We need a foldable camera drone for our toy range: a small quadcopter for teenagers and first-time pilots who want live pictures on their phone. It's sold under our brand and made under contract, 100,000 a year. Folded, it has to fit a 250 x 150 x 70 mm pouch. Open, with the propellers turning, keep it inside a 400 mm square so people can fly it in a living room. Take-off mass must stay under 250 g, where the flying rules get stricter.

I want 12 minutes in the air on a charge. Stay with a single 3.7 V lithium cell, which our safety file already covers. The battery has to come out without tools, go back in only the right way round, and charge from any USB supply outside the aircraft. The drone should hold its height by itself. The camera is set by hand, anywhere from level to straight down. Put lights underneath so it can be seen at dusk. It flies indoors and on calm dry days, and beginners will crash it, so it should survive a 1 m fall onto a hard floor. A broken propeller must be a job for a small screwdriver at home.

Aim for about $20 at the factory gate for the aircraft with its battery; the handset is a separate job. The contract factory is a normal toy-electronics house with its own toolroom, presses, moulding, machining, welding, printing and painting, plus circuit assembly and final test. Around it are the usual suppliers of castings, sheet-metal work, springs, rubber, turned parts, motors, cells, gears and packaging. Use whatever suits.

The designer's answer:

## What 12 minutes and 250 g demand

I set a mass budget of 160 g. The pieces add up to an estimated 182 g, still to be weighed, so I size the lift on 182 g: 1.79 N, or 0.45 N a rotor.

A 1.8 Ah cell at 3.7 V holds 6.7 Wh. Using 80% of it over 12 minutes allows 27 W. That figure decides the rotor drive.

Full lift is about 0.69 N a rotor, which puts only 0.69 x 86 = 59 N mm on an arm's hinge. Falls and careless folding are the harder cases for the structure.

## Large slow propellers or small fast ones

| Choice | Option | Result |
|---|---|---|
| Drive | Brushed motor, direct | Best near 55 mm diameter; about 13 W a motor, 6 minutes |
| | Brushless motor, direct | Less wear, but four three-phase drivers; loses on the price aim |
| | **Brushed motor, geared** | 22 W in hover |
| Folding | All arms at one level | Arms of 29 mm at most; discs overlap |
| | **Two levels, arms crossing** | 86 mm arms, 128 mm folded width |
| Battery | Loose cell behind a hatch | Users handle a bare pouch and its lead |
| | **Cased pack that slides in** | One latch, no loose lead |

I take a 141 mm propeller, estimated to lift 0.39 N at 4,900 rpm for 4.9 mN m. Hover then needs about 5,200 rpm and 5.6 mN m.

An 8.5 x 20 coreless motor runs free at 59,000 rpm on 3.7 V, so it gives 0.6 mN m per ampere. Eleven teeth driving 69 give 6.27:1. At 90% gear efficiency, hover takes 5.6 / (6.27 x 0.9) = 0.99 mN m, or 1.7 A. I allow 1.8 A for the motor's own friction. Full throttle, 6,500 rpm, needs 8.6 mN m at the rotor; the 2.8 A limit gives about 9.

Without gears, the same lift from a 55 mm propeller takes 2.2 mN m, or 3.7 A, at about 34,500 rpm. That is 3.7 A x 3.4 V = 12.6 W a motor.

## Four arms in a pouch

The hinges on each side stand 85 mm apart. At one level, two arms and two 13.5 mm pod radii must share that length, leaving (85 - 27) / 2 = 29 mm an arm. With the arms 30 degrees from sideways, the front and rear rotors would then be 114 mm apart, less than one propeller's diameter.

So the arms cross, front over rear. A motor's cup hangs 13.5 mm below its arm, and the arm beneath is 7.4 mm high. The levels differ by 21.5 mm, which leaves 0.6 mm. Only the detents' push keeps that gap: in a slack root, 0.25 mm of end play lets a cup sink 0.25 x 79 / 26 = 0.8 mm. The tolerances have to be worked out before release; the pouch leaves 9 mm for higher front hinges. The rear cups also reach the ground and serve as feet.

The 86 mm arms put the rotors 202 mm apart across and 171 mm lengthwise. The discs clear each other by 61 and 30 mm. The front arms must fold first, with every propeller turned to its stowed direction.

One symmetrical arm, cover, lens and gear cap serve all four corners. That saves tools and serves the price.

## A fold that clicks without metal springs

Each arm root turns on a hollow 7 mm post. The shell above traps it, and a screw from below passes through the post. The arm's flanks meet stops on the shells at both ends of travel.

A tongue moulded in the arm cover drops a conical bump into notches 7.2 mm from the hinge. It stays bent by 0.55 mm at 3.6 N/mm, so it pushes with 2 N and takes up the root's 0.25 mm end play. The bump's flank turns this into 2 x 1.28 x 7.2 = 18 mN m before friction. An 18 g arm hanging with the aircraft on its side needs about 12 mN m. ABS held bent relaxes, and a third less push leaves only friction in hand; the aged hold has to be tested, and a stiffer tongue is the remedy.

## Camera and battery by hand

The camera tilts on two hollow pegs between the lower shell and belly cover. Rubber rings of 1 mm cord are squeezed into 0.8 mm gaps. They should hold about 5 mN m, to be tested; a camera of a few grams close to its axis needs well under 1.

The pack slides in at the tail. Bevelled lower edges pass two wedges in the tunnel's mouth only when the pack is the right way up. A tongue in its case catches 0.8 mm deep, and about 3 N of thumb pressure frees it. The charger sits inside the pack, with its USB socket exposed only when the pack is out. It draws at most 0.5 A, because a plain USB port gives no more.

## Materials and tools for 100,000 a year

| Pieces | Material | Process | What it asks of the shape |
|---|---|---|---|
| Three body shells, arms, arm covers, gear caps, camera housing, battery case and lid | ABS | Injection moulding | Walls near 1 mm, 0.7 degree draft |
| Light strip, arm lenses | PC | Injection moulding | Flanges at the parting line |
| Pinions, main gears | Acetal | Injection moulding | Teeth in one half of the tool |
| Propellers, spinners | PP | Injection moulding | Propeller's barbs freed by open grooves; spinner stripped off its core |
| Rotor shafts | Stainless steel 304 | Cut and pointed from wire, grooved, ground, knurled under the gear | One diameter |
| Main, battery and lamp boards | FR4 | Etched and assembled | Flat outlines |
| Barometer foam | Open-cell foam | Die cut | Plain pad |

ABS is cheap, tough enough for thin shells, and welds to itself, which closes the pack for good. PP lets a blade bend when it strikes something. Acetal suits small gears that run dry, though it wears faster against itself.

The arm carries the motor socket and both bearing seats, so one tool holds the 12 mm gear centres.

## Eleven amperes through small connectors

The cell, motors, MR52 bearings, clips, washers, rubber rings, screws, connectors, camera and Wi-Fi modules are bought.

Supply current is about 6 A in hover and 11.6 A at most. The cell is rated at 18 A. Two 7 A blades a pole carry 14 A into the main board. Each arm's two motor wires and two lamp wires end in one plug rated at 3 A a contact, against 2.8 A. That rating is for AWG 22 wire and doesn't cover AWG 24, so the motor wires are AWG 22.

The wires leave through a curved slot in the root, with slack inside the body. Two motor wires side by side take 2 x 1.1 = 2.2 mm of the slot's 2.4 mm width. The camera lead runs through a hollow peg. The main board carries the motion sensor and a barometer under foam, for holding height.

Firmware that hangs could leave the motors running, so their common supply passes one more transistor. It conducts only while a watchdog outside the firmware receives pulses, and a press of the power button opens it directly. At 5 milliohms and 4 x 2.8 = 11.2 A it drops 0.06 V, or 1.5% of 3.7 V, which costs at most 3% of the lift. The cut-off has to be tested.

## Closing it up, and opening it again

Each arm is completed first: bearings, motor, gear, shaft, clip and gear cap, then the wired cover with its lamp and lens. With the lower shell on its back, the camera and rear arms go in, their plugs drop through its windows, and the belly cover closes over them. Turned upright, the Wi-Fi module's two leads are plugged in through the deck, because the main board will cover them. Then come the main board, front arms, remaining plugs and canopy. Propellers, spinners and battery come last.

A spinner pulls off by fingernail, exposing one propeller screw. With the propeller off, the gear cap unsnaps. Changing a gear with its shaft also means freeing the clip under the arm cover. Three screws hold that cover, but the shells trap its root, so the body has to be opened first.

A propeller of the wrong hand would flip the aircraft at take-off. So the clockwise propellers turn on two flats of their main gear's hub, and the others on three. Each hub is 0.55 mm too wide for the other's hole, and a wrong propeller stands so high that its 6 mm screw reaches only about 1 mm into the gear. This takes a second main gear tool.

## Does it meet the brief?

| Target | Verdict |
|---|---|
| Folded 250 x 150 x 70 mm | Met with the guards off: about 223 x 128 x 61 |
| 400 mm square, propellers turning | Met: 343 x 312 without guards, which must stay within the 28 mm left a side |
| Under 250 g | Met on the estimate of 182 g, or 194 g with guards; my own 160 g budget is missed |
| 12 minutes | To be tested; 6.7 Wh x 0.8 / 22 W gives 14.6, or 13.3 with the guards' weight |
| Single 3.7 V cell | Met: one, of 1.8 Ah |
| Battery without tools, one way round | Met: a 3 N push frees it; upside down, its 0.4 mm lid bevel hits wedges that need 2 mm |
| Charges from any USB supply | Met: the charger keeps to a plain port's 0.5 A and gives the cell 0.55 A, so a charge takes at least 1.8 / 0.55 = 3.3 hours |
| Camera level to straight down | Range met, 0 to 90 degrees; the rings' hold is to be tested |
| Holds its height | To be tested |
| Live pictures on a phone; flight indoors and on calm days | To be tested |
| Lights seen at dusk | To be tested |
| 1 m fall | To be tested |
| Propeller change at home | Met: one screw |
| 100,000 a year | Processes suit it; capacity to be confirmed |
| $20 | Not costed; brushed motors, shared arm parts and ABS serve it |

Weak spots, all still open:
- Lift is 1.5 times the weight on a full cell, and an estimated 1.3 at half charge; if test flights show that's too little, mass must come off.
- Brushes wear, and the gears run dry and unsealed; their lives have to be measured, with a nylon pinion as the change if teeth fail first.
- Hover takes 0.99 of each motor's rated 1.1 mN m, and full throttle 8.6 / (6.27 x 0.9) = 1.5. The heat in its ABS socket has to be measured, and firmware must limit full throttle if it's too high.
- Nothing shields fingers from the propellers, so that need is missed. Each needs a clip-on guard of 3 g at most, for which the 400 mm square leaves 28 mm a side; four leave 14.6 x (182 / 194)^1.5 = 13.3 minutes and, at half charge, a lift of 1.2 times the weight, less what they take from the air flow, which has to be tested. Still to be worked out are a clip that holds on the arm and comes off for folding, and a ring stiff enough at that weight to stay clear of the blades.
- The arm plugs have at most 0.2 A in hand, and how the motor wires bear repeated folding in the root's slot has to be tried; if they break, they need finer strands.

The guards are not in the model that follows, and they hold up its release.

design.py (build123d, millimetres) builds the pieces and their assembly, and ends with product, the parts list, where each made piece names the folder of its shop programs. Its other words: bodies: what moves as one, the first standing still; joins: how the copies of a body hold; joints: a tree, each at 0 in the pose drawn; stops: copies that meet at the end of a range; couples: gears, screws, belts and cables; followers: pushed along until they touch; cables: drawn only; order: each copy with the way it comes from, and how far; show: about six seconds of the product at work; limbs: a latch, tab or flap that bends as part of its piece; yearly: how many are made in a year; spec: the ratings, loads, sizes and flows of such a product; drives: what moves each axis; balances: it walks, flies, swims or balances. Part 1 of 2:

FILE: design.py
"""Folding camera quadcopter: four geared rotors on folding arms, a tilting nose camera and a slide-in battery."""
import math
from functools import cache

from build123d import *


# ---------------------------------------------------------------- layout
HINGE_X, HINGE_Y = 26.5, 42.5
ARM_L, ARM_ANGLE, BLADE_ANGLE = 86, 30, 52
REAR_Z, FRONT_Z = 13.5, 35  # undersides of the arms, which cross when folded
FRONT_FOLD, REAR_FOLD = 110, 105  # until the arms lie against the body
WALL, THIN = 1.1, 1.0  # body shells and battery case; arms and camera
DRAFT = 0.012  # 0.7 degrees
BIG, SMALL = (1.7, 6), (1.4, 4)  # tapping screws
BIG_PILOT, BIG_CLEAR, BIG_SINK = 1.3, 1.9, 3.7
SMALL_PILOT, SMALL_CLEAR, SMALL_SINK, SMALL_BOSS = 1.1, 1.6, 3.0, 3.2

# ---------------------------------------------------------------- arm: origin under the hinge, x toward the rotor
ROOT_W, ARM_TAPER = 11.2, 0.051
ROOT_R, ROOT_FLANK = 8.4, 3.3  # round root, and the shoulders that meet the stops
ARM_H, BEAM_H, ARM_CHAMFER = 7.4, 6.6, 1.2  # heights
PANEL_END, PANEL_NOSE = 44, 9
POD_R, LOBE_R, POD_BLEND = 13.5, 6.8, 10
MOUNT_Z, POD_H, DOME_H, DOME_IN = 10, 11, 14.5, 1.25  # heights
CAP_LEG, CAP_CATCH, CAP_BARB, CAP_RAMP = (5, 3.8), 3.15, 0.5, 0.85  # the gear cap's snap legs, with catches that slope 30 degrees
HUB_HOLE, LOBE_HOLE = 5.8, 1.6
POST_D, HINGE_H, POST_H, POST_SEAT, SPIGOT_D, POST_PLAY = 7, 9.6, 6, 3, 3.8, 0.2  # hinge and screw posts
UNDER, OVER = 0.2, 0.05  # end play of the root, which its detent holds up against the collar
TUBE_R, WIRE_SLOT_R, WIRE_SLOT_ARC, WIRE_SLIT = 4.65, 7.2, 160, 1.3
SPOKE_ANGLE, SPOKE_Z = 78, 4.3  # ribs that take the arm's twist into the hinge tube, above the wires
TONGUE_ROOT, TONGUE_W, TONGUE_T, DETENT_LIFT = 25.2, 7.2, 1.75, 4.9  # the detent's tongue: 3.6 N/mm at the bump, 1.1% strain between the notches
RELIEF_X, RELIEF_R, TONGUE_PAD = TONGUE_ROOT - 0.9, 1.5, (8.5, 16.6)  # round ends of the tongue's slits, in a thick pad
BUMP_AT, BUMP_LEAN, NOTCH_TIP, NOTCH_H = 7.2, 0.78, 1.4, 1.05
BUMP_SEAT, BUMP_PRELOAD = 0.85, 0.55  # how deep the bump sits on the notch's flanks, and how far that bends the tongue: 2 N
BUMP_TIP, BUMP_H = NOTCH_TIP + 2 * BUMP_LEAN * (NOTCH_H - BUMP_SEAT), UNDER + BUMP_SEAT + BUMP_PRELOAD
COVER_SCREWS, POD_SCREW, COVER_SEAT, WEB_Z = (29.5, 60), ARM_L + 9.2, 1.15, 3.5
FOLD_STOP = 25  # where the folded rear arm meets its stop
LENS_AT, LENS_L, LENS_W, LENS_PEG, LAMP_Z = 44, 18, 4.6, 8.3, 3.2
LAMP_BOARD, LAMP_HOLE, LAMP_PAD = (22, 6.4, 0.8), 1.5, (-5.5, 1.6)
SUMP_R, SUMP_Z, CUP_R, CUP_NOSE, CUP_NOSE_R = 6.7, -6.4, 5.7, 4.9, 2.7
CUP_WINDOW, CUP_RIB_Z, CUP_RIB_ANGLES = 4.4, -8.6, (38, 142)  # windows that bare the motor to the wash, and ribs that steady its lower end

# ---------------------------------------------------------------- rotor drive
MODULE, PINION_TEETH, GEAR_TEETH, SHIFT, BACKLASH = 0.3, 11, 69, 0.4, 0.1
CENTRES, RATIO = MODULE * (PINION_TEETH + GEAR_TEETH) / 2, GEAR_TEETH / PINION_TEETH
MOTOR_X, MOTOR_Z = ARM_L - CENTRES, MOUNT_Z - THIN
MOTOR_D, MOTOR_L, MOTOR_SHAFT, MOTOR_SHAFT_L = 8.5, 20, 1, 4.9  # 8520 coreless motor
SOCKET_L, SOCKET_GRIP = 5.4, 3
PINION_Z, PINION_H, PINION_TIP, PINION_COLLAR = 9.3, 3.8, 4.04, 0.9
PINION_ROOT, PINION_ROUND = 2.6, 0.15  # deep gaps, which clear the gear's tips until the backlash is used up
GEAR_Z, GEAR_H, GEAR_HUB, GEAR_FLATS, GEAR_HOLES = 10.6, 2, 4.8, 3.3, 6
BEARING_ID, BEARING_OD, BEARING_H, TUBE_END = 2, 5, 2.5, -3  # MR52 ball bearing
BEARING_ZS = (MOUNT_Z - BEARING_H, TUBE_END)
GRIP, MOTOR_GRIP, PINION_GRIP, END_PLAY = 0.04, 0.08, (0.02, 0.09), 0.25  # interference of the press fits, and the rotor shaft's end play
WASHER_D, WASHER_H = 3.2, 0.25
CLIP_D, CLIP_GROOVE, CLIP_H = 4, 1.5, 0.4  # DIN 6799 size 1.5
CLIP_Z = TUBE_END - WASHER_H - CLIP_H - END_PLAY
SHAFT_D, SHAFT_END, SHAFT_TOP, SHAFT_EDGE = BEARING_ID, -4.9, 13.5, 0.2

# ---------------------------------------------------------------- propeller, at its height in the arm
PROP_R, HUB_D, HUB_Z, HUB_WEB, SPINNER_Z = 70.5, 13.4, 15.1, 19.2, 19.9
SPINNER_D, SPINNER_H = 14.2, 6.1
SPINNER_SEAT, SPINNER_SEAT_H, SPINNER_BEAD, SPINNER_RELIEF = 12.2, 1.7, 0.2, 0.25
BLADE_EDGE, BLADE_CAMBER, TIP_ROUND = 0.7, 0.035, (4.5, 1.5)
# radius, leading edge, trailing edge, height of the leading edge, pitch angle, thickness
BLADE = [(3, 5.0, -5.0, 18.8, 18, 1.6), (10, 6.6, -6.6, 19.6, 17, 1.5), (17, 8.5, -9.0, 20.3, 16, 1.4), (24, 9.2, -10, 20.4, 16.5, 1.3),
         (31, 8.8, -9.7, 20.3, 16.5, 1.25), (41, 8.0, -8.7, 20.1, 16, 1.15), (51, 7.3, -7.7, 20, 14.5, 1.05), (61, 6.5, -6.7, 20, 13.5, 1.0), (72, 5.7, -5.6, 20, 12, 0.95)]

# ---------------------------------------------------------------- body: heights
BELLY_Z, DECK_Z, LUG_T, LUG_R = 6, 24, 1.8, 9.8
TAB_X, TAB_YS, TAB = 15.34, (-47.6, -15.3, 12), (1.02, 5)  # the belly's walls stand in slots of the deck
SHELF_Z, RIM_Z = FRONT_Z - UNDER, FRONT_Z + ARM_H + OVER
LUG_Z, EAR_Z = REAR_Z - UNDER, REAR_Z + ARM_H + OVER
TAIL_Y, BELLY_W = -55, 16
TAIL = [(17.4, TAIL_Y), (18, -42), (23.4, -36.3)]
WAIST_END, SHOULDER = (26.2, 17), [(35.6, 27), (35.4, 35)]
NOSE = [(31.7, 72.5), (27.6, 78.6), (19.3, 86), (9, 87.9)]
CHIN = [(16.5, 54), (17.5, 57), (21, 62), (21, 73), (19, 78.5), (16, 83.5), (9, 84.5)]
EAR = [(BELLY_W + 0.15, TAIL_Y - 0.1), (30.5, -52.7, 3), (34.3, -34.3, 2.6), (23.9, -27.6), (BELLY_W + 0.15, -27.6)]
# y, crown height, half width and height of the arch
CROWN = [(-58, 47.8, 27, 4), (-33, 49.8, 28, 4.5), (-8, 50.8, 31, 5.2), (17, 51.3, 36.5, 6.6), (42, 51.2, 37, 6.9), (67, 49.8, 34.5, 5.7), (92, 46.6, 28, 3.6)]
ARCH = [(0, 0, 1), (0.35, 0.05, 1), (0.65, 0.2, 1.03), (0.85, 0.52, 1.12), (1, 1, 1.35)]  # share of width, of drop, and slope allowance of the wall
SCOOP, SCOOP_R = [(14.3, 91, 1.9), (15.8, 80, 2.1), (18.6, 69, 1.9), (22, 58, 1.1), (26, 47, -0.4)], 5.5  # x, y, depth
RECESS = [(2.9, -41, 0.8), (17.4, -41, 6), (17.4, 17.7, 8), (2.9, 17.7, 0.8)]
RECESS_DEPTH, DISH_X, DISH_R = 1.9, 11, 34  # each recess has a dished floor
STRIP_Y, STRIP_L, STRIP_W, STRIP_Z, BUTTON_Y = 53.7, 20, 5, 47.3, 47
BUTTON_GAP, BUTTON_TRAVEL, STEM_T, STRIP_BEND_Y = 0.5, 0.25, 1.6, 67.5
STAKE_Y, STAKE_D, STAKE_HEAD = 73, 2.2, (3.8, 1.1)
SHELL_SCREWS, BELLY_SCREW = [(20.6, -20), (22, 67)], (0, 64)
FOOT_X, FOOT_YS, FOOT = 9.5, (-42.5, 57), (6.4, 10)  # the tail pair carries it when it is folded
VENT_ROWS, VENT_COLUMNS, VENT = (-26, -12, 2, 16, 34.8, 46.2), (-9, -4.5, 0, 4.5, 9), (1.8, 9)

# ---------------------------------------------------------------- camera: origin on its tilt axis
CAMERA_Y, CAMERA_W, CAMERA_R, CAMERA_NOSE, CAMERA_TILT = 79, 19, 7.5, 10.7, 90
PEG_D, PEG_L, PEG_BORE, RING_CORD, RING_GAP = 5, 2.3, 2.6, 1, 0.8
BAY_W, BAY_R = CAMERA_W / 2 + RING_GAP, CAMERA_R + 0.15
SENSOR_Y, SENSOR, HOLDER, BARREL_D = 1.6, (9, 1.2), (8, 3.6), 7
CAMERA_SCREW, CAMERA_SEAT = (5.4, -4), 1.6

# ---------------------------------------------------------------- battery and electrics
PACK_END, PACK_END_W, PACK_FRONT, PACK_W = -59, 32, 25.5, 29.1
PACK_Z, LID_Z = BELLY_Z + WALL + 0.15, DECK_Z - 0.2 - THIN
PACK_KEY, KEY_L = 2, 8  # the pack's lower edges are chamfered, and pass two wedges in the tunnel's mouth only right way up
WELD_RIDGE, WELD_SEAM = (0.5, 0.06, 0.35), 0.1  # root, tip and height of the lid's energy director, and the seam that it melts into
PACK_RIM = LID_Z - WELD_SEAM
CELL, CELL_Y, CELL_SWELL, CELL_RIB_X = (26, 60, 11), -24.2, 0.8, 9  # size 112660
CELL_Z, CELL_FRONT = LID_Z - CELL_SWELL - CELL[2], CELL_Y + CELL[1] / 2
CELL_TAB, THERMISTOR, THERMISTOR_Z, THERMISTOR_PADS = (6, -6.4), (3, 1.2, 1.6), 19.5, [(-0.9, -7.2), (0.9, -7.2)]
LATCH_ROOT, LATCH_TIP, LATCH_W, LATCH_T, LATCH_LIFT = -33, -56.4, 13, 1.4, 6.3
LATCH_Y, LATCH_BARB, LATCH_PAD = -48, (8, 0.95), (10, 5, 3.9)  # the barb catches 0.8 deep; the thumb pad stands 2.6 proud of the belly
PACK_BOARD, PACK_BOARD_Y, PACK_BOARD_Z, USB_X = (26.4, 17, 0.8), 15.75, 15.5, -8
PACK_BOARD_TOP = PACK_BOARD_Z + PACK_BOARD[2]
# blade connector of 2 mm pitch, with two blades for each pole
INLET_X, INLET_PITCH, INLET_BLADE, HEADER, RECEPTACLE = 8, 2, (0.6, 5, 4), (9.6, 4, 12), (9.6, 7, 6)
HEADER_Y, RECEPTACLE_Y = PACK_FRONT + 0.2 + HEADER[1] / 2, PACK_FRONT - 0.1 - RECEPTACLE[1] / 2
INLET_WAYS = [INLET_PITCH * (k - 1.5) for k in range(4)]
BOARD, BOARD_Y, BOARD_Z = (28, 74, 1.0), 27, 29
BOARD_TOP = BOARD_Z + BOARD[2]
BOARD_SCREWS = [(x, y) for x in (-11, 11) for y in (-7.5, 46)]
SOCKET_X, SOCKET_YS, SOCKET_PITCH, PLUG_H = 10.5, (2, 35), 2.5, 8.1  # JST EH
VIDEO_SOCKET, BAROMETER, AERIAL_PAD = (8, 60.5), (10, 16), (-11.5, 61.5)
SWITCH, SWITCH_H = (6, 3.4), 7
FOAM, FOAM_CORNER, FOAM_SQUEEZE, FOAM_POST = (7, 7, 5), 1, 1.4, 6.2
WIFI, WIFI_Y, WIFI_Z, WIFI_SOCKET = (22, 24, 0.8), 40.5, BELLY_Z + WALL + 2, (4, 10)
REAR_WIRE_HOLE = (19.6, -32.6)
ARM_SOCKET, VIDEO_SOCKET_SIZE, VIDEO_PLUG_H = (12.5, 3.8, 6), (6, 2.9, 4.3), 5.5  # JST EH and JST SH, four ways

# name, side, hinge y, height, direction, fold, blade direction, turning sense from above
STATIONS = [("front right", 1, HINGE_Y, FRONT_Z, ARM_ANGLE, -FRONT_FOLD, -BLADE_ANGLE, -1),
            ("front left", -1, HINGE_Y, FRONT_Z, 180 - ARM_ANGLE, FRONT_FOLD, BLADE_ANGLE, 1),
            ("rear left", -1, -HINGE_Y, REAR_Z, 180 + ARM_ANGLE, -REAR_FOLD, -BLADE_ANGLE, -1),
            ("rear right", 1, -HINGE_Y, REAR_Z, -ARM_ANGLE, REAR_FOLD, BLADE_ANGLE, 1)]
UP = (Align.CENTER, Align.CENTER, Align.MIN)
DOWN = (Align.CENTER, Align.CENTER, Align.MAX)


# ================================================================ outlines and drafted features
def polar(radius, angle, about=(0, 0)):
    return about[0] + radius * math.cos(math.radians(angle)), about[1] + radius * math.sin(math.radians(angle))


def both(half):
    """The whole outline from its right half, which runs from tail to nose."""
    return [*half, *((-p[0], *p[1:]) for p in reversed(half))]


def sides(values, nose, tail):
    """A value for each edge of a whole outline, from those of its right half."""
    return [*values, nose, *reversed(values), tail]


def inset(corners, by):
    """An anticlockwise outline (x, y, radius) moved inward, by one amount or by one for each edge."""
    count = len(corners)
    by = by if isinstance(by, list) else [by] * count
    moved = []
    for i, corner in enumerate(corners):
        before, here, after = (Vector(*corners[(i + k) % count][:2]) for k in (-1, 0, 1))
        a, b = (here - before).normalized(), (after - here).normalized()
        turn = a.cross(b).Z
        point = here + (b * by[i - 1] - a * by[i]) / turn
        radius = [max(corner[2] - math.copysign(1, turn) * min(by[i - 1], by[i]), 0.3)] if len(corner) > 2 else []
        moved.append((point.X, point.Y, *radius))
    return moved


def outline(corners):
    """The face within corners (x, y) or (x, y, radius)."""
    runs = []
    for i, corner in enumerate(corners):
        before, here, after = (Vector(*corners[(i + k) % len(corners)][:2]) for k in (-1, 0, 1))
        a, b = (here - before).normalized(), (after - here).normalized()
        reach = corner[2] * math.tan(math.radians(a.get_angle(b)) / 2) if len(corner) > 2 else 0
        runs.append((here - a * reach, a, here + b * reach))
    edges = []
    for (start, way, end), (following, _, _) in zip(runs, runs[1:] + runs[:1]):
        if (end - start).length > 1e-6:
            edges.append(Edge.make_tangent_arc(start, way, end))
        if (following - end).length > 1e-6:
            edges.append(Edge.make_line(end, following))
    return Face(Wire(edges))


def oblong(x, y, width, length, radius=None):
    return [(x + i * width / 2, y + j * length / 2, *([radius] if radius else [])) for i, j in ((-1, -1), (1, -1), (1, 1), (-1, 1))]


def drop(x0, r0, x1, r1):
    """Corners of the outline round a small circle at x0 and a larger one at x1."""
    apex = x0 - r0 * (x1 - x0) / (r1 - r0)
    half = (x1 + r1 - apex) * math.tan(math.asin((r1 - r0) / (x1 - x0)))
    return [(apex, 0, r0), (x1 + r1, -half, r1), (x1 + r1, half, r1)]


def lofted(*levels):
    """A solid with straight flanks through (height, corners or face) levels."""
    faces = [(s if isinstance(s, Face) else outline(s)).moved(Pos(0, 0, z)) for z, s in levels]
    return Solid.make_loft([f.outer_wire() for f in faces], ruled=True)


def stack(shape, *levels):
    """One outline at several (height, inset) levels."""
    return lofted(*((z, shape(by) if callable(shape) else inset(shape, by)) for z, by in levels))


def drafted(corners, root, tip):
    """A pad, rib or pocket that narrows from the height of its root to that of its tip."""
    return stack(corners, (root, 0), (tip, DRAFT * abs(tip - root)))


def rib(a, b, root, tip, thickness=THIN):
    """A rib from a to b, that thick at its tip."""
    a, b = Vector(*a), Vector(*b)
    across = (b - a).normalized().cross(Vector(0, 0, 1)) * (thickness / 2 + DRAFT * abs(tip - root))
    return drafted([(p.X, p.Y) for p in (a + across, b + across, b - across, a - across)], root, tip)


def gusset(y, wall, tip, top, foot):
    """A triangular rib under a lug, from the wall at that x out to its tip."""
    slope = Plane((wall, y, foot), z_dir=(foot - top, 0, tip - wall))
    return rib((wall, y), (tip + 2, y), top + 0.1, foot - 0.5, WALL).split(slope)


def pin(at, diameter, tip, root, draft=DRAFT):
    """A round boss or cored hole with that diameter at its tip, which widens toward its root."""
    plane, length = Plane((*at, tip), z_dir=(0, 0, root - tip)), abs(root - tip)
    return Solid.make_cone(diameter / 2, diameter / 2 + draft * length, length, plane) if draft else Solid.make_cylinder(diameter / 2, length, plane)


def bore(at, diameter, z0, z1):
    return pin(at, diameter, z0, z1, 0)


def mouth(at, diameter, z, way, size=0.25):
    """The lead-in of a hole that opens at z, upward (way 1) or downward (-1)."""
    return pin(at, diameter - size, z - 1.5 * size * way, z, 1)


def pair(shape):
    return [shape, shape.mirror(Plane.YZ)]


def turned(*profile):
    """A solid of revolution about z from (radius, height) points."""
    return Solid.revolve(Face(Wire.make_polygon([(r, 0, z) for r, z in profile])), 360, Axis.Z)


def arm_width(s):
    return ROOT_W - ARM_TAPER * s


def arm_edge(hinge_y, direction, s, side, gap=0.08):
    """A point beside the edge of a right-hand arm that points in that direction."""
    return polar(side * (arm_width(s) + gap), direction + 90, polar(s, direction, (HINGE_X, hinge_y)))


def post(at, root, base, diameter, height):
    """A screw post that takes the spigot of the shell above; base is the height of the arm that it would carry."""
    tip = diameter - 2 * DRAFT * height
    return pin(at, tip, base + height - 0.4, root) + pin(at, tip - 0.5, base + height, base + height - 0.4, 0.625)


def post_holes(at, below, base, height):
    seat = base + POST_SEAT
    return [pin(at, BIG_SINK, seat, below), bore(at, BIG_CLEAR, seat, seat + WALL), pin(at, SPIGOT_D + 0.25, seat + WALL, base + height)]


def spigot(at, base, root):
    tip = base + POST_SEAT + WALL
    return pin(at, SPIGOT_D, tip + 0.3, root) + pin(at, SPIGOT_D - 0.6, tip, tip + 0.3, 1)


def spigot_pilot(at, base):
    return pin(at, BIG_PILOT - 0.08, base + POST_SEAT + BIG[1] + 0.55, base + POST_SEAT + WALL)


def collar(at, base, root):
    """The ring that holds the top of a hinge post, and keeps the arm's root down on it."""
    z = base + ARM_H + OVER
    return pin(at, POST_D + 2 * WALL, z, root) - pin(at, POST_D - 2 * DRAFT * (root - z), root, z)


def detent_notches(hinge_y, direction, fold, floor):
    return [pin(polar(BUMP_AT, a, (HINGE_X, hinge_y)), NOTCH_TIP, floor - NOTCH_H, floor + 0.1, BUMP_LEAN) for a in (direction, direction + fold)]


# ================================================================ upper shell
NECK_X = HINGE_X - LUG_R - 0.6
NECK = [arm_edge(HINGE_Y, ARM_ANGLE - FRONT_FOLD, 44.5, -1), arm_edge(HINGE_Y, ARM_ANGLE - FRONT_FOLD, ROOT_FLANK, -1), (NECK_X, HINGE_Y + 4.5), (NECK_X + 4.1, HINGE_Y + 9.7),
        arm_edge(HINGE_Y, ARM_ANGLE, ROOT_FLANK, 1), arm_edge(HINGE_Y, ARM_ANGLE, 14, 1)]  # the stops of the front arms
HULL = both([*TAIL, *NECK, *NOSE])
CANOPY = both([(*TAIL[0], 1.8), (*TAIL[1], 3), (*TAIL[2], 3), (*WAIST_END, 3), (*SHOULDER[0], 2.6), SHOULDER[1], *((*p, 4) for p in NOSE[:1] + NOSE[2:3]), (*NOSE[3], 30)])
CANOPY_LEAN = sides([0.1, 0.1, 0.14, 0.1, 0.2, 0.2, 0.15, 0.1], 0.1, 0.45)


@cache
def crown(down=0.0, wall=0.0):
    """All that lies under the canopy's arch, or under that arch lowered."""
    sections = []
    for y, top, width, height in CROWN:
        half = [(share * width, y, top - fall * height - down - wall * more) for share, fall, more in ARCH]
        arch = [*((-x, y, z) for x, y, z in half[:0:-1]), *half]
        foot = Wire.make_polygon([arch[-1], (width, y, SHELF_Z), (-width, y, SHELF_Z), arch[0]], close=False)
        sections.append(Wire([Edge.make_spline(arch, parameters=[x / width for x, _, _ in arch]), *foot.edges()]))
    return Solid.make_loft(sections)


def crown_height(x, y):
    return max(point.Z for point, _ in crown().find_intersection_points(Axis((x, y, 0), (0, 0, 1))))


@cache
def canopy_body(wall=0.0):
    """The outside of the upper shell, or what lies that far inside it."""
    foot, rise = RIM_Z - bool(wall), 10
    plan = stack(CANOPY, *((z, [wall * math.hypot(1, lean) + lean * (z - RIM_Z) for lean in CANOPY_LEAN]) for z in (foot, RIM_Z + rise)))
    scoop = Solid.make_loft([Wire.make_circle(SCOOP_R + 1.05 * wall, Plane((x, y, crown_height(x, y) - depth + SCOOP_R), (0, 0, 1), (0, 1, 0))) for x, y, depth in SCOOP])
    dish = Solid.make_loft([Wire.make_circle(DISH_R + wall, Plane((DISH_X, y, crown_height(DISH_X, y) - RECESS_DEPTH + DISH_R), (0, 0, 1), (0, 1, 0))) for y in (-45, -22, 0, 22)])
    recess = stack(RECESS, (RIM_Z + 2, 2.85 - 1.12 * wall), (RIM_Z + rise, -0.8 - 1.12 * wall)) & dish
    with BuildPart() as body:
        add(plan)
        add(crown(0, wall), mode=Mode.INTERSECT)
        add([*pair(scoop), *pair(recess)], mode=Mode.SUBTRACT)
    return body.part


def strip_outline(by=0.0):
    return outline(oblong(0, STRIP_Y, STRIP_W - 2 * by, STRIP_L - 2 * by, STRIP_W / 2 - by))


def canopy_lips():
    """The lip that enters the lower shell round tail and nose."""
    with BuildPart() as lips:
        add([stack(HULL, (RIM_Z, 0.8), (RIM_Z + 10, 0.7)), stack(HULL, (RIM_Z - 1.4, 1.4), (RIM_Z, 1.3))])
        add(stack(HULL, (RIM_Z - 2, 2.3), (RIM_Z + 11, 2.5)), mode=Mode.SUBTRACT)
        add(stack(oblong(0, 33, 90, 80), (RIM_Z - 2, 0), (RIM_Z + 11, 0.2)), mode=Mode.SUBTRACT)
    return lips.part


def stake(head):
    """The stud that holds the light strip, with a head of that diameter and height."""
    under = STRIP_Z - WALL
    return [bore((0, STAKE_Y), STAKE_D, under, STRIP_Z), bore((0, STAKE_Y), head[0], under - head[1], under)]


@cache
def make_upper_shell(head=STAKE_HEAD):
    top, hinge = RIM_Z + 10, (HINGE_X, HINGE_Y)
    spigots = [(side * x, y) for x, y in (hinge, *SHELL_SCREWS) for side in (1, -1)]
    neck = inset(HULL, 0.65)[len(TAIL):]
    with BuildPart() as inside:  # lip, screw spigots, hinge collars, walls of the arms' pockets and the light strip's guide
        add(canopy_lips())
        add([spigot(at, FRONT_Z, top) for at in spigots])
        add([*pair(collar(hinge, FRONT_Z, top)), *pair(rib(polar(4, ARM_ANGLE, hinge), polar(11, ARM_ANGLE, hinge), top, RIM_Z + 0.4))])
        add([*pair(rib(neck[0], neck[1], top, RIM_Z)), *pair(rib(neck[4], neck[5], top, RIM_Z))])
        add([stack(strip_outline, (STRIP_Z, -1.2), (top, -1.3)), pin((0, STAKE_Y), 5.4, STRIP_Z, top)])
        foam_top = BOARD_TOP + FOAM[2] - FOAM_SQUEEZE  # this tube carries the barometer's foam
        add(pin(BAROMETER, FOAM_POST, foam_top, top) - pin(BAROMETER, FOAM_POST - 1.9 - 2 * DRAFT * (top - foam_top), top, foam_top))
    with BuildPart() as shell:
        add(canopy_body())
        add(canopy_body(WALL) - inside.part, mode=Mode.SUBTRACT)
        add(split(inside.part, Plane.XY.offset(RIM_Z), Keep.BOTTOM, mode=Mode.PRIVATE))
        add([pin(at, BIG_PILOT - 0.12, crown_height(*at) - 1.8, FRONT_Z) for at in spigots], mode=Mode.SUBTRACT)
        add(stack(strip_outline, (STRIP_Z - 1, -0.1), (top, -0.03)), mode=Mode.SUBTRACT)
        add(stake(head))
    return shell.part


def make_light_strip():
    """The green strip is also the power button: it bends at its staked tail, and its stem comes down on the switch."""
    stem_end, width = BOARD_TOP + SWITCH_H + BUTTON_GAP, STRIP_W + 2 * WALL
    tail, nose, eye_y = STRIP_Y - STRIP_L / 2 - WALL, STAKE_Y + width / 2, 2 * STRIP_Y - BUTTON_Y
    with BuildPart() as strip:
        add(stack(strip_outline, (STRIP_Z, 0.15), (STRIP_Z + 6, 0.23)))
        add(crown(-0.7), mode=Mode.INTERSECT)
        with BuildSketch(Plane.XY.offset(STRIP_Z - WALL)):  # flange and tail
            with Locations((0, (tail + nose) / 2)):
                SlotOverall(nose - tail, width, rotation=90)
            with Locations((0, STAKE_Y)):
                Circle(STAKE_D / 2 + 0.1, mode=Mode.SUBTRACT)
        extrude(amount=WALL)
        add(drafted(oblong(0, STRIP_Y, 2.2, STRIP_L - 2.8, 1), STRIP_Z - WALL, STRIP_Z + 2.6), mode=Mode.SUBTRACT)
        add(rib((-1.3, BUTTON_Y), (1.3, BUTTON_Y), STRIP_Z + 2.7, stem_end, STEM_T))
        with Locations((0, BUTTON_Y, crown_height(0, BUTTON_Y) + 0.4)):
            Cone(1.3, 1.8, 0.5, align=UP, mode=Mode.SUBTRACT)
        with Locations((0, eye_y, crown_height(0, eye_y) + 0.5)):
            Cone(0.9, 1.4, 0.5, align=UP, mode=Mode.SUBTRACT)
    return strip.part


# ================================================================ lower shell
def camera_bay(wall=0.0):
    """The pocket in the nose in which the camera tilts; it widens downward from its roof."""
    plan = oblong(0, CAMERA_Y - BAY_R + 15, 2 * BAY_W, 30)
    return stack(plan, (DECK_Z - 1, -wall - DRAFT), (DECK_Z + BAY_R + wall, -wall + DRAFT * (BAY_R + wall)))


def peg_seat(length):
    return Solid.make_cylinder(PEG_D / 2 + 0.1, 2 * length, Plane((-length, CAMERA_Y, DECK_Z), z_dir=(1, 0, 0)))


def deck_outline():
    """The waist leans in from the deck, and the bow flares up from it to the shelves."""
    lean = DRAFT * (SHELF_Z - DECK_Z)
    return both([*inset(HULL, sides([-lean] * len(TAIL) + [lean] * (2 + len(CHIN)), lean, -lean))[:len(TAIL) + 3], *CHIN])


@cache
def hull_body(wall=0.0):
    """The outside of the lower shell, or what lies that far inside it."""
    deck, rear, neck, flares = deck_outline(), len(TAIL), 2, len(CHIN)
    if not wall:
        return lofted((DECK_Z, deck), (SHELF_Z, HULL), (RIM_Z, inset(HULL, DRAFT * (RIM_Z - SHELF_Z))))
    k = wall / WALL
    floor = inset(deck, sides([1.5 * k] * rear + [1.45 * k] * (neck + 1) + [0.9 * k] * (flares - 1), 0.9 * k, 1.5 * k))
    walls = sides([1.22 * k] * (rear + 1) + [1.42 * k] * (len(NECK) - 2) + [1.22 * k] * len(NOSE), 1.22 * k, 1.22 * k)  # thicker round the front hinges
    return lofted((DECK_Z + wall, floor), (SHELF_Z + wall / 2, inset(HULL, walls)), (RIM_Z + 0.1, inset(HULL, [w - 0.09 for w in walls])))


def ear_room():
    return stack(EAR, (EAR_Z, [WALL] * 4 + [-0.1]), (DECK_Z, [WALL + 0.25] * 4 + [-0.1]))


def deck_windows():
    """Ways through the deck for the battery header, plugs and air, and the slots for the belly's tabs. The first window's front edge backs the header."""
    windows = [oblong(INLET_X, HEADER_Y - INLET_BLADE[1] / 2 - 0.15, HEADER[0] + 0.4, HEADER[1] + INLET_BLADE[1] + 0.4)]
    windows += [oblong(side * (REAR_WIRE_HOLE[0] - 4.6), REAR_WIRE_HOLE[1], ARM_SOCKET[0] + 1.3, 6.4, 1) for side in (1, -1)]
    windows += [oblong(side * TAB_X, y, TAB[0] + 0.3, TAB[1] + 0.6) for side in (1, -1) for y in TAB_YS]
    windows += [oblong(*window, 3) for window in ((0, -45, 24, 12), (0, -19, 23, 15), (0, 3.5, 23, 15), (-5.5, 24, 12, 12), (0, 37, 23, 8), (0, 52, 16, 17))]
    return [stack(w, (DECK_Z, 0), (DECK_Z + WALL + 0.5, 0)) for w in windows]


@cache
def make_lower_shell():
    floor, front, rear = DECK_Z + WALL, (HINGE_X, HINGE_Y), (HINGE_X, -HINGE_Y)
    shelf = [(NECK_X - 0.6, 38), (20.3, WAIST_END[1]), (*WAIST_END, 1), (*SHOULDER[0], 2.6), SHOULDER[1], NECK[-1], (NECK_X + 4, 58), (NECK_X - 0.6, 48)]
    posts = [(side * x, y) for x, y in SHELL_SCREWS for side in (1, -1)]
    with BuildPart() as shell:
        add(hull_body())
        add(pair(stack(shelf, (SHELF_Z - LUG_T, 0.6), (SHELF_Z - 1, 0.05), (SHELF_Z, 0.05))))
        add(pair(pin(front, 2 * LUG_R, SHELF_Z - LUG_T, SHELF_Z)))
        add([half for y in (HINGE_Y - 4, HINGE_Y + 4) for half in pair(gusset(y, NECK_X - 0.8, HINGE_X + 7, SHELF_Z - LUG_T, DECK_Z + 2))])
        add(pair(stack(EAR, (EAR_Z, [0.04] * 4 + [0]), (DECK_Z, 0), (floor - 0.7, 0), (floor, [0.7] * 3 + [0, 0]))))
        add(pair(ear_room()), mode=Mode.SUBTRACT)
        add(hull_body(WALL) - camera_bay(WALL), mode=Mode.SUBTRACT)
        add(camera_bay(), mode=Mode.SUBTRACT)
        # hinges
        add(pair(post(front, SHELF_Z - 0.5, FRONT_Z, POST_D, HINGE_H)))
        add([*pair(spigot(rear, REAR_Z, DECK_Z + 0.1)), *pair(collar(rear, REAR_Z, DECK_Z + 0.1))])
        add([hole for side in (1, -1) for hole in post_holes((side * HINGE_X, HINGE_Y), SHELF_Z - LUG_T, FRONT_Z, HINGE_H)], mode=Mode.SUBTRACT)
        add(pair(spigot_pilot(rear, REAR_Z)), mode=Mode.SUBTRACT)
        add([half for notch in detent_notches(HINGE_Y, ARM_ANGLE, -FRONT_FOLD, SHELF_Z) for half in pair(notch)], mode=Mode.SUBTRACT)
        # screw posts and bosses
        add([post(at, DECK_Z, FRONT_Z, 6.2, POST_H) & hull_body(WALL / 2) for at in posts])
        add(pair(rib((SHELL_SCREWS[0][0] + 2, SHELL_SCREWS[0][1]), (SHELL_SCREWS[0][0] + 3.1, SHELL_SCREWS[0][1]), floor - 0.1, FRONT_Z + POST_H - 0.6, 3.6)))
        add([hole for at in posts for hole in post_holes(at, DECK_Z, FRONT_Z, POST_H)], mode=Mode.SUBTRACT)
        add([pin(at, SMALL_BOSS, BOARD_Z, floor - 0.1) for at in BOARD_SCREWS])
        add([rib((x, BAROMETER[1]), (x + 3, BAROMETER[1]), floor - 0.1, BOARD_Z, 1.3) for x in (-13.5, 10.5)])
        add([bore(at, SMALL_PILOT, BOARD_Z - 3.7, BOARD_Z) for at in BOARD_SCREWS], mode=Mode.SUBTRACT)
        add(pin(BELLY_SCREW, SPIGOT_D, DECK_Z + 4.6, floor - 0.1))
        add(spigot(BELLY_SCREW, DECK_Z - POST_H, DECK_Z + 0.1))
        add(spigot_pilot(BELLY_SCREW, DECK_Z - POST_H), mode=Mode.SUBTRACT)
        add([*deck_windows(), peg_seat(BELLY_W - 1.2)], mode=Mode.SUBTRACT)
    return shell.part


# ================================================================ belly cover
BELLY = both([(BELLY_W, TAIL_Y), (BELLY_W, 80, 3), (BELLY_W - 2.2, 83.6, 2)])
CHIN_Y, CHIN_SLOPE = 67, 0.65


def chin(wall=0.0):
    """What is cut from the belly's bow, so that it rises toward the camera."""
    z = BELLY_Z + wall * math.hypot(1, CHIN_SLOPE)
    side = Wire.make_polygon([(-20, CHIN_Y - 6, z - 6 * CHIN_SLOPE), (-20, 90, z - 6 * CHIN_SLOPE), (-20, 90, z + (90 - CHIN_Y) * CHIN_SLOPE)])
    return Solid.extrude(Face(side), (40, 0, 0))


def belly_bay(wall=0.0):
    plan = oblong(0, CAMERA_Y - BAY_R + 15, 2 * BAY_W, 30)
    return stack(plan, (BELLY_Z - 1, -wall - DRAFT * (DECK_Z - BELLY_Z + 1)), (DECK_Z + 1, -wall + DRAFT))


@cache
def belly_room():
    open_tail = lambda by: [by] * (len(BELLY) - 1) + [-2]
    return stack(BELLY, (BELLY_Z + WALL, open_tail(1.9)), (BELLY_Z + WALL + 0.7, open_tail(1.35)), (DECK_Z + 0.1, open_tail(1.19))) - chin(WALL) - belly_bay(WALL)


@cache
def make_belly_cover():
    floor, rear, base = BELLY_Z + WALL, (HINGE_X, -HINGE_Y), DECK_Z - POST_H
    lug = [(BELLY_W - 0.6, TAIL_Y + 0.05), *EAR[1:4], (BELLY_W - 0.6, EAR[3][1] + 3)]
    strut = lambda s: polar(s, -ARM_ANGLE, polar(ROOT_R + 1.3, -ARM_ANGLE - 90, rear))  # in line with the open arm's shoulder
    stop_x, stop_y = arm_edge(-HINGE_Y, REAR_FOLD - ARM_ANGLE, FOLD_STOP, 1)
    feet = [oblong(side * FOOT_X, y, *FOOT, 3) for side in (1, -1) for y in FOOT_YS]
    with BuildPart() as belly:
        add(stack(BELLY, (BELLY_Z, [1.4] * 5 + [0.06]), (BELLY_Z + 1.4, 0.05), (LUG_Z, 0), (DECK_Z, DRAFT * (DECK_Z - LUG_Z))))
        add([chin(), belly_bay()], mode=Mode.SUBTRACT)
        add([stack(foot, (BELLY_Z + 0.1, 0), (0.6, 0.7), (0, 1.3)) for foot in feet])
        add(pair(stack(lug, (LUG_Z - LUG_T, 0.6), (LUG_Z - 1, 0.05), (LUG_Z, 0.05))))
        add(pair(pin(rear, 2 * LUG_R, LUG_Z - LUG_T, LUG_Z)))
        add([half for y in (-HINGE_Y - 4, -HINGE_Y + 4) for half in pair(gusset(y, BELLY_W - 1, HINGE_X + 7, LUG_Z - LUG_T, BELLY_Z + 0.8))])
        add(pair(post(rear, LUG_Z - 0.5, REAR_Z, POST_D, HINGE_H)))
        # the rear arms' stops, which lead their load into the floor and, through a tab, into the deck
        add([*pair(rib(strut(ROOT_FLANK - 0.03), strut(-8.5), LUG_Z - 0.1, EAR_Z - 0.6, 2)), *pair(rib(strut(-2), strut(-8.5), EAR_Z - 0.7, DECK_Z - 0.2, 1.4))])
        add([*pair(rib((BELLY_W - 0.6, stop_y + 0.6), (stop_x, stop_y + 0.6), LUG_Z, DECK_Z - 0.2, 1.2)), *pair(gusset(stop_y + 0.6, BELLY_W - 1, stop_x - 0.6, LUG_Z, BELLY_Z + 0.8))])
        add(belly_room(), mode=Mode.SUBTRACT)
        add([tab for y in TAB_YS for tab in pair(stack(oblong(TAB_X, y, *TAB), (DECK_Z, 0), (DECK_Z + WALL - 0.4, 0.01), (DECK_Z + WALL, 0.25)))])
        key_x, key_y = PACK_W / 2 + 0.05 - PACK_KEY, TAIL_Y + 0.3 + KEY_L / 2
        add(pair(stack(oblong(key_x + 1.3, key_y, 2.8, KEY_L), (floor - 0.1, 0), (floor + 2.5, [0.05, 0, 0.05, 2.6]))))
        add([stack(foot, (floor, 1.05), (WALL, 1.75)) for foot in feet], mode=Mode.SUBTRACT)
        add(post(BELLY_SCREW, floor - 0.1, base, 6.2, POST_H))
        add([hole for side in (1, -1) for hole in post_holes((side * HINGE_X, -HINGE_Y), LUG_Z - LUG_T, REAR_Z, HINGE_H)] + post_holes(BELLY_SCREW, BELLY_Z, base, POST_H), mode=Mode.SUBTRACT)
        add([half for notch in detent_notches(-HINGE_Y, -ARM_ANGLE, REAR_FOLD, LUG_Z) for half in pair(notch)], mode=Mode.SUBTRACT)
        # the battery's stop and the seat of the video module
        add(pair(rib((8, PACK_FRONT + 0.8), (BELLY_W - 0.9, PACK_FRONT + 0.8), floor - 0.1, floor + 8, 1.2)))
        add([rib((-WIFI[0] / 2, y), (WIFI[0] / 2, y), floor - 0.1, WIFI_Z, WALL) for y in (WIFI_Y - WIFI[1] / 2 + 0.6, WIFI_Y, WIFI_Y + WIFI[1] / 2 - 0.6)])
        add([half for y in (WIFI_Y - 7, WIFI_Y + 7) for half in pair(rib((WIFI[0] / 2 + 0.15, y), (BELLY_W - 0.9, y), floor - 0.1, WIFI_Z + 2, 1.3))])
        add(peg_seat(BAY_W + 2), mode=Mode.SUBTRACT)
        with BuildSketch(Plane.XY.offset(BELLY_Z)):
            with Locations([(x, y) for x in VENT_COLUMNS for y in VENT_ROWS]):
                SlotOverall(VENT[1], VENT[0], rotation=90)
            with Locations((0, LATCH_Y - 0.25)):  # the latch catches here
                Rectangle(LATCH_BARB[0] + 1, 4.2, align=(Align.CENTER, Align.MIN))
            with Locations((0, TAIL_Y)):  # thumb notch
                RectangleRounded(LATCH_PAD[0] + 2, 2 * (LATCH_TIP + LATCH_PAD[1] + 0.3 - TAIL_Y), 1)
        extrude(amount=WALL, mode=Mode.SUBTRACT)
    return belly.part


# ================================================================ arm
BEAM = [(ROOT_FLANK, -arm_width(ROOT_FLANK), 0.6), (ARM_L - 6, -arm_width(ARM_L - 6)), (ARM_L - 6, arm_width(ARM_L - 6)), (ROOT_FLANK, arm_width(ROOT_FLANK), 0.6)]


def pod_outline(by=0.0):
    """The round pod and the motor's lobe, with a hollow blend on each side."""
    a, b = POD_R + POD_BLEND, LOBE_R + POD_BLEND
    back = (CENTRES ** 2 + a ** 2 - b ** 2) / (2 * CENTRES)
    pod, lobe = Vector(ARM_L, 0), Vector(MOTOR_X, 0)
    blends = [Vector(ARM_L - back, side * math.sqrt(a ** 2 - back ** 2)) for side in (-1, 1)]
    on_pod, on_lobe = ([centre + (blend - centre).normalized() * (radius - by) for blend in blends] for centre, radius in ((pod, POD_R), (lobe, LOBE_R)))
    hollow = [blend + ((p + q) / 2 - blend).normalized() * (POD_BLEND + by) for blend, p, q in zip(blends, on_pod, on_lobe)]
    arcs = [(on_pod[0], (ARM_L + POD_R - by, 0), on_pod[1]), (on_pod[1], hollow[1], on_lobe[1]), (on_lobe[1], (MOTOR_X - LOBE_R + by, 0), on_lobe[0]), (on_lobe[0], hollow[0], on_pod[0])]
    return Face(Wire([Edge.make_three_point_arc(*arc) for arc in arcs]))


def panel_outline(by=0.0):
    """The round nose of the raised panel."""
    return outline(inset([(-20, -14), (PANEL_END - 13, -14), (PANEL_END + 3, 0, PANEL_NOSE), (PANEL_END - 13, 14), (-20, 14)], by))


def beam_step(wall=0.0):
    """What lies above the beam, beyond its raised panel."""
    low = BEAM_H - wall
    return lofted((low, oblong(55, 0, 70, 26)), (low + 2, oblong(55, 0, 70, 26))) - stack(panel_outline, (low - 0.5, wall - 0.5), (low + 2.5, wall + 2.5))


def pod_room(top):
    return stack(pod_outline, (0, THIN), (top, THIN + DRAFT * top))


def leg_ways():
    """Slots in the pod's deck for the cap's legs, and the windows in its wall where they catch."""
    slots = [drafted(oblong(ARM_L, side * POD_R, CAP_LEG[0] + 0.6, 6.8), MOTOR_Z - 0.5, MOUNT_Z) & pod_room(MOUNT_Z) for side in (1, -1)]
    return slots + [stack(oblong(ARM_L, side * (POD_R - 0.5), CAP_LEG[0], 3), (0, -0.2), (CAP_CATCH - 0.15, 0)) for side in (1, -1)]


@cache
def arm_room():
    beam = stack(BEAM, (0, [THIN] * 3 + [1.4]), (ARM_H - 2.2, [THIN + 0.07] * 3 + [1.47]), (ARM_H - THIN, [THIN + 0.85] * 3 + [1.5])) - beam_step(THIN)
    return beam + pin((0, 0), 2 * (ROOT_R - THIN - 0.1), ARM_H - THIN, 0) + pod_room(MOTOR_Z)


def wire_slot(z0, z1):
    with BuildPart() as slot:
        with BuildSketch(Plane.XY.offset(z0)):
            radius = (TUBE_R + 0.15 + WIRE_SLOT_R) / 2
            SlotArc(Edge.make_circle(radius, start_angle=180 - WIRE_SLOT_ARC / 2, end_angle=180 + WIRE_SLOT_ARC / 2), 2 * (WIRE_SLOT_R - radius))
        extrude(amount=z1 - z0)
    return slot.part


@cache
def make_arm():
    """Upper half of an arm. It holds the motor and both bearings, so that one tool fixes the gears' centres."""
    roof, boss_z = BEAM_H - THIN, COVER_SEAT + THIN
    rotor, motor = (ARM_L, 0), (MOTOR_X, 0)
    bosses = [(COVER_SCREWS[0], ARM_H - THIN), (COVER_SCREWS[1], roof), (POD_SCREW, MOTOR_Z)]
    with BuildPart() as arm:
        add(stack(BEAM, (THIN, 0), (ARM_H - 1.8, 0.06), (ARM_H, [ARM_CHAMFER] * 3 + [0.09])) - beam_step())
        add(pin((0, 0), 2 * (ROOT_R - DRAFT * (ARM_H - THIN)), ARM_H, THIN))
        add(stack(pod_outline, (THIN, 0), (POD_H - 0.4, 0.12), (POD_H, 0.4)))
        add([arm_room(), stack(pod_outline, (MOUNT_Z, THIN + DRAFT * MOUNT_Z), (POD_H, THIN + 0.05))], mode=Mode.SUBTRACT)
        # hinge tube with its spokes, and the slot and slit by which the wires are laid in
        add(pin((0, 0), 2 * TUBE_R, 0, ARM_H - THIN + 0.1))
        add([rib(polar(TUBE_R - 0.5, angle), polar(ROOT_R - 0.7, angle), ARM_H - THIN + 0.1, SPOKE_Z, WALL) for angle in (SPOKE_ANGLE, -SPOKE_ANGLE)])
        add([pin((0, 0), POST_D + POST_PLAY - 2 * DRAFT * ARM_H, ARM_H, 0), mouth((0, 0), POST_D + POST_PLAY, 0, -1, 0.15)], mode=Mode.SUBTRACT)
        add([wire_slot(ARM_H - 1.3, ARM_H), stack(oblong(-ROOT_R, 0, 4, WIRE_SLIT), (THIN, 0), (ARM_H, -0.35))], mode=Mode.SUBTRACT)
        # screw bosses with their web, ribs behind the stops and ribs over the lamp board
        add([pin((s, 0), SMALL_BOSS, boss_z, top + 0.1) for s, top in bosses])
        add([rib((TUBE_R - 0.5, 0), (COVER_SCREWS[0], 0), ARM_H - THIN + 0.1, WEB_Z + 0.5, WALL), rib((LENS_AT + 12, 0), (COVER_SCREWS[1] + 3.5, 0), roof + 0.1, WEB_Z, WALL)])
        add([rib((s, side * (arm_width(s) - 3.5)), (s, side * (arm_width(s) - 0.9)), ARM_H - THIN + 0.1, boss_z + 0.3, WALL) for s in (13, FOLD_STOP) for side in (1, -1)])
        add([rib((s, -2.5), (s, 2.5), top + 0.1, LAMP_Z + LAMP_BOARD[2] + 0.2) for s, top in ((LENS_AT - 3.5, ARM_H - THIN), (LENS_AT + 6, roof))])
        # bearing tube and motor socket
        add([pin(rotor, BEARING_OD + 2 * THIN, TUBE_END, MOTOR_Z + 0.1), pin(motor, MOTOR_D + 2 * THIN + 0.1, MOTOR_Z - SOCKET_L, MOTOR_Z + 0.1)])
        add(stack(pod_outline, (roof, THIN / 2), (MOTOR_Z + 0.1, THIN / 2)) & drafted(oblong(MOTOR_X - 6.3, 0, 8, 20), MOTOR_Z + 0.1, roof))
        add([rib((MOTOR_X + 4.6, 0), (ARM_L - 3, 0), MOTOR_Z + 0.1, WEB_Z + 0.3, WALL), rib((ARM_L + 3, 0), (ARM_L + POD_R - 0.7, 0), MOTOR_Z + 0.1, WEB_Z, WALL)])
        add([bore(rotor, BEARING_OD - GRIP, z, z + BEARING_H) for z in BEARING_ZS], mode=Mode.SUBTRACT)
        add([pin(rotor, BEARING_OD - 0.9, BEARING_ZS[0], TUBE_END + BEARING_H), mouth(rotor, BEARING_OD, MOUNT_Z, 1, 0.15), mouth(rotor, BEARING_OD, TUBE_END, -1, 0.1)], mode=Mode.SUBTRACT)
        add([bore(motor, MOTOR_D - MOTOR_GRIP, MOTOR_Z - SOCKET_GRIP, MOTOR_Z), bore(motor, 5, MOTOR_Z, MOUNT_Z)], mode=Mode.SUBTRACT)
        add([pin(motor, MOTOR_D + 0.1, MOTOR_Z - SOCKET_GRIP, MOTOR_Z - SOCKET_L), mouth(motor, MOTOR_D - 0.07, MOTOR_Z - SOCKET_GRIP, -1, 0.08)], mode=Mode.SUBTRACT)
        add([pin((s, 0), SMALL_PILOT - 0.05, COVER_SEAT + SMALL[1] + 0.55, boss_z) for s, _ in bosses], mode=Mode.SUBTRACT)
        add([*leg_ways(), *(bore(polar(7.2, angle, rotor), 4, MOTOR_Z, MOUNT_Z) for angle in (50, 105, -50, -105))], mode=Mode.SUBTRACT)
    return arm.part


def cap_room():
    return stack(pod_outline, (MOUNT_Z, DOME_IN + 0.95), (DOME_H - 1.4, DOME_IN + THIN), (DOME_H - THIN, DOME_IN + THIN + 0.4))


def cap_leg_width():
    """The taper of the cap's legs, right across the pod."""
    return lofted(*((z, oblong(ARM_L, 0, width, 6 * POD_R)) for z, width in ((THIN + 0.25, CAP_LEG[1]), (MOUNT_Z, CAP_LEG[0]))))

def make_gear_cap():
    """The lobed cover snaps into the pod, under the propeller. Its catches slope, so that it pulls off with about 7 N for a change of gear."""
    r, tip = POD_R - DOME_IN, THIN + 0.25
    barb = r + 0.08 + CAP_BARB
    legs = turned((r - 0.95, MOUNT_Z), (r, MOUNT_Z), (r + 0.08, CAP_CATCH), (barb, CAP_CATCH - CAP_RAMP), (barb, CAP_CATCH - CAP_RAMP - 0.2), (r + 0.05, tip), (r - 0.85, tip))
    with BuildPart() as cap:
        add(stack(pod_outline, (MOUNT_Z, DOME_IN), (DOME_H - 0.8, DOME_IN + 0.05), (DOME_H, DOME_IN + 0.7)))
        add([cap_room(), bore((ARM_L, 0), HUB_HOLE, DOME_H - THIN, DOME_H), bore((MOTOR_X, 0), LOBE_HOLE, DOME_H - THIN, DOME_H)], mode=Mode.SUBTRACT)
        add((legs.moved(Pos(ARM_L, 0)) & cap_leg_width()).solids())
    return cap.part


def sump_body(wall=0.0):
    """The sump under the bearings, and the motor's cup, which is the landing foot."""
    sump = oblong((MOTOR_X + ARM_L - 0.6) / 2, 0, CENTRES - 0.6 + 2 * SUMP_R, 2 * SUMP_R, SUMP_R)
    cup = drop(MOTOR_X - CUP_NOSE, CUP_NOSE_R, MOTOR_X, CUP_R)
    top, edge = THIN if wall else 0.1, 0.9 - wall / 2
    return (stack(sump, (top, wall), (SUMP_Z + wall + edge, wall + 0.4), (SUMP_Z + wall, wall + 0.4 + edge))
            + stack(cup, (top, wall), (-REAR_Z + wall + edge, wall + 0.2), (-REAR_Z + wall, wall + 0.2 + edge)))


def cup_windows():
    """One on each side of the motor, from the cup's floor up to the cover's plate."""
    window = stack(oblong(MOTOR_X, SUMP_R + 0.5, CUP_WINDOW, 4), (-REAR_Z - 1, [-2.4, -0.7, -0.3, -0.7]), (0, 0))
    return [window, window.mirror(Plane.XZ)]


def cup_ribs():
    r, floor = MOTOR_D / 2, THIN - REAR_Z - 0.1
    ring = turned((r, floor), (CUP_R - 0.7, floor), (CUP_R - 0.7, CUP_RIB_Z + 1.2), (r + 0.6, CUP_RIB_Z + 1.2), (r + 0.05, CUP_RIB_Z)).moved(Pos(MOTOR_X, 0))
    return [ring & rib((MOTOR_X, 0), polar(CUP_R, side * angle, (MOTOR_X, 0)), floor - 0.1, 0, 0.8) for angle in CUP_RIB_ANGLES for side in (1, -1)]


def lens_outline(by=0.0):
    return outline(oblong(LENS_AT, 0, LENS_L - 2 * by, LENS_W - 2 * by, LENS_W / 2 - by))


@cache
def make_arm_cover():
    """Its sockets take the arm's bosses, so that the two bend as one box."""
    screws, boss_z = [(s, 0) for s in (*COVER_SCREWS, POD_SCREW)], COVER_SEAT + THIN
    with BuildPart() as cover:
        with BuildSketch():
            Circle(ROOT_R)
            add([outline(BEAM), pod_outline()])
        extrude(amount=THIN)
        add(sump_body())
        with BuildSketch(Plane.XY.offset(THIN)):  # the tongue and its root are thicker
            Rectangle(COVER_SCREWS[0], TONGUE_W, align=(Align.MIN, Align.CENTER))
            with Locations((COVER_SCREWS[0], 0)):
                Rectangle(*TONGUE_PAD, align=(Align.MAX, Align.CENTER))
        extrude(amount=TONGUE_T - THIN)
        add([pin(at, SMALL_BOSS + 2 * THIN + 0.1, top, THIN) for at, top in zip(screws, (WEB_Z - 0.2, WEB_Z - 0.2, boss_z))])
        add([rib(*((s, side * (arm_width(s) - 1.65)) for s in (7, 64)), THIN, THIN + 1.2) for side in (1, -1)])
        add(sump_body(THIN), mode=Mode.SUBTRACT)
        add(rib((MOTOR_X + 1.5, 0), (MOTOR_X + CUP_R - 0.8, 0), -REAR_Z + THIN - 0.1, MOTOR_Z - MOTOR_L - 0.2))  # keeps the motor up
        add(cup_ribs())
        add([hole for at in screws for hole in (bore(at, SMALL_SINK, 0, COVER_SEAT), bore(at, SMALL_CLEAR, 0, boss_z), bore(at, SMALL_BOSS + 0.25, boss_z, WEB_Z))], mode=Mode.SUBTRACT)
        add([*cup_windows(), *(bore((ARM_L, side * 3.2), 2.2, SUMP_Z, SUMP_Z + THIN) for side in (1, -1))], mode=Mode.SUBTRACT)  # air for the motor
        with BuildSketch():
            Circle(TUBE_R + 0.1)
            with Locations([(RELIEF_X / 2, side * (TONGUE_W + 1) / 2) for side in (1, -1)]):
                SlotOverall(RELIEF_X + 1, 1)
            with Locations([(RELIEF_X, side * (TONGUE_W / 2 + RELIEF_R)) for side in (1, -1)]):
                Circle(RELIEF_R)
            add(lens_outline(-0.1))
        extrude(amount=TONGUE_T, mode=Mode.SUBTRACT)
        add(pin((BUMP_AT, 0), BUMP_TIP, -BUMP_H, 0, BUMP_LEAN))  # as moulded: it reaches into its notch's flanks by the preload
    return cover.part


def make_arm_lens():
    pegs = [(LENS_AT + side * LENS_PEG, 0) for side in (1, -1)]
    with BuildPart() as lens:
        add(stack(lens_outline, (0, 0.3), (0.3, 0), (THIN, 0)))
        add(stack(lens_outline, (THIN, -1), (THIN + WALL, -1)))
        add([pin(at, 2.6, LAMP_Z, THIN + WALL) for at in pegs])
        add([pin(at, LAMP_HOLE - 0.25, LAMP_Z + 1.1, LAMP_Z) for at in pegs])
    return lens.part


def bare_board(size, centre=(0, 0), holes=()):
    with BuildPart() as board:
        with BuildSketch():
            with Locations(centre):
                RectangleRounded(size[0], size[1], 1)
            for at, diameter in holes:
                with Locations(at):
                    Circle(diameter / 2, mode=Mode.SUBTRACT)
        extrude(amount=size[2])
    return board.part


def make_lamp_board():
    return bare_board(LAMP_BOARD, holes=[((side * LENS_PEG, 0), LAMP_HOLE) for side in (1, -1)])


# ================================================================ rotor drive
def gear_outline(teeth, shift, thinner, tip=None, root=None):
    """Involute teeth, pressure angle 20 degrees, the first one on +x. Below the base circle the flanks run on radially into a round root."""
    angle = math.radians(20)
    pitch = MODULE * teeth / 2
    base, root, tip = pitch * math.cos(angle), root or pitch - MODULE * (1.25 - shift), tip or pitch + MODULE * (1 + shift)
    involute = lambda a: math.tan(a) - a
    half = lambda r: math.degrees((MODULE * (math.pi / 2 + 2 * shift * math.tan(angle)) - thinner) / (2 * pitch) + involute(angle) - involute(math.acos(min(base / r, 1))))
    foot, neck, edges = max(base, root), root + PINION_ROUND, []
    for k in range(teeth):
        at = lambda r, side, step=0: polar(r, 360 * (k + step) / teeth + side * half(r))
        edges += [Edge.make_three_point_arc(*(at(r, side) for r in (foot, (foot + tip) / 2, tip))) for side in (-1, 1)]
        edges.append(Edge.make_line(at(tip, -1), at(tip, 1)))
        if base > neck:
            edges += [Edge.make_line(at(foot, side), at(neck, side)) for side in (-1, 1)]
            edges.append(Edge.make_three_point_arc(at(neck, 1), polar(root, 360 * (k + 0.5) / teeth), at(neck, -1, 1)))
        else:
            edges.append(Edge.make_line(at(foot, 1), at(foot, -1, 1)))
    return Face(Wire(edges))


def make_pinion():
    """Three flats in its bore crush on the motor's shaft, so that it still grips when the bore comes out large."""
    with BuildPart() as pinion:
        extrude(gear_outline(PINION_TEETH, SHIFT, 0.3 * BACKLASH, PINION_TIP / 2, PINION_ROOT / 2), PINION_H, dir=(0, 0, 1))
        Cylinder(PINION_TIP / 2 + 0.1, PINION_COLLAR, align=UP)
        with BuildSketch():
            Circle((MOTOR_SHAFT - PINION_GRIP[0]) / 2)
            RegularPolygon((MOTOR_SHAFT - PINION_GRIP[1]) / 2, 3, major_radius=False, rotation=60, mode=Mode.INTERSECT)
        extrude(amount=PINION_H, mode=Mode.SUBTRACT)
        add(mouth((0, 0), MOTOR_SHAFT, 0, -1, 0.15), mode=Mode.SUBTRACT)
    return pinion.part


def hub_drive(flats, by=0.0):
    """The flats that turn the propeller: two for a clockwise one and three for the other, so that neither hub takes the wrong hand."""
    reach = GEAR_FLATS / 2 - by
    with BuildSketch() as drive:
        Circle(GEAR_HUB / 2 - 0.1 - by)
        if flats == 2:
            Rectangle(2 * GEAR_HUB, 2 * reach, mode=Mode.INTERSECT)
        else:
            Polygon(*(polar(2 * reach, angle) for angle in (60, 180, 300)), align=None, mode=Mode.INTERSECT)
    return drive.face()
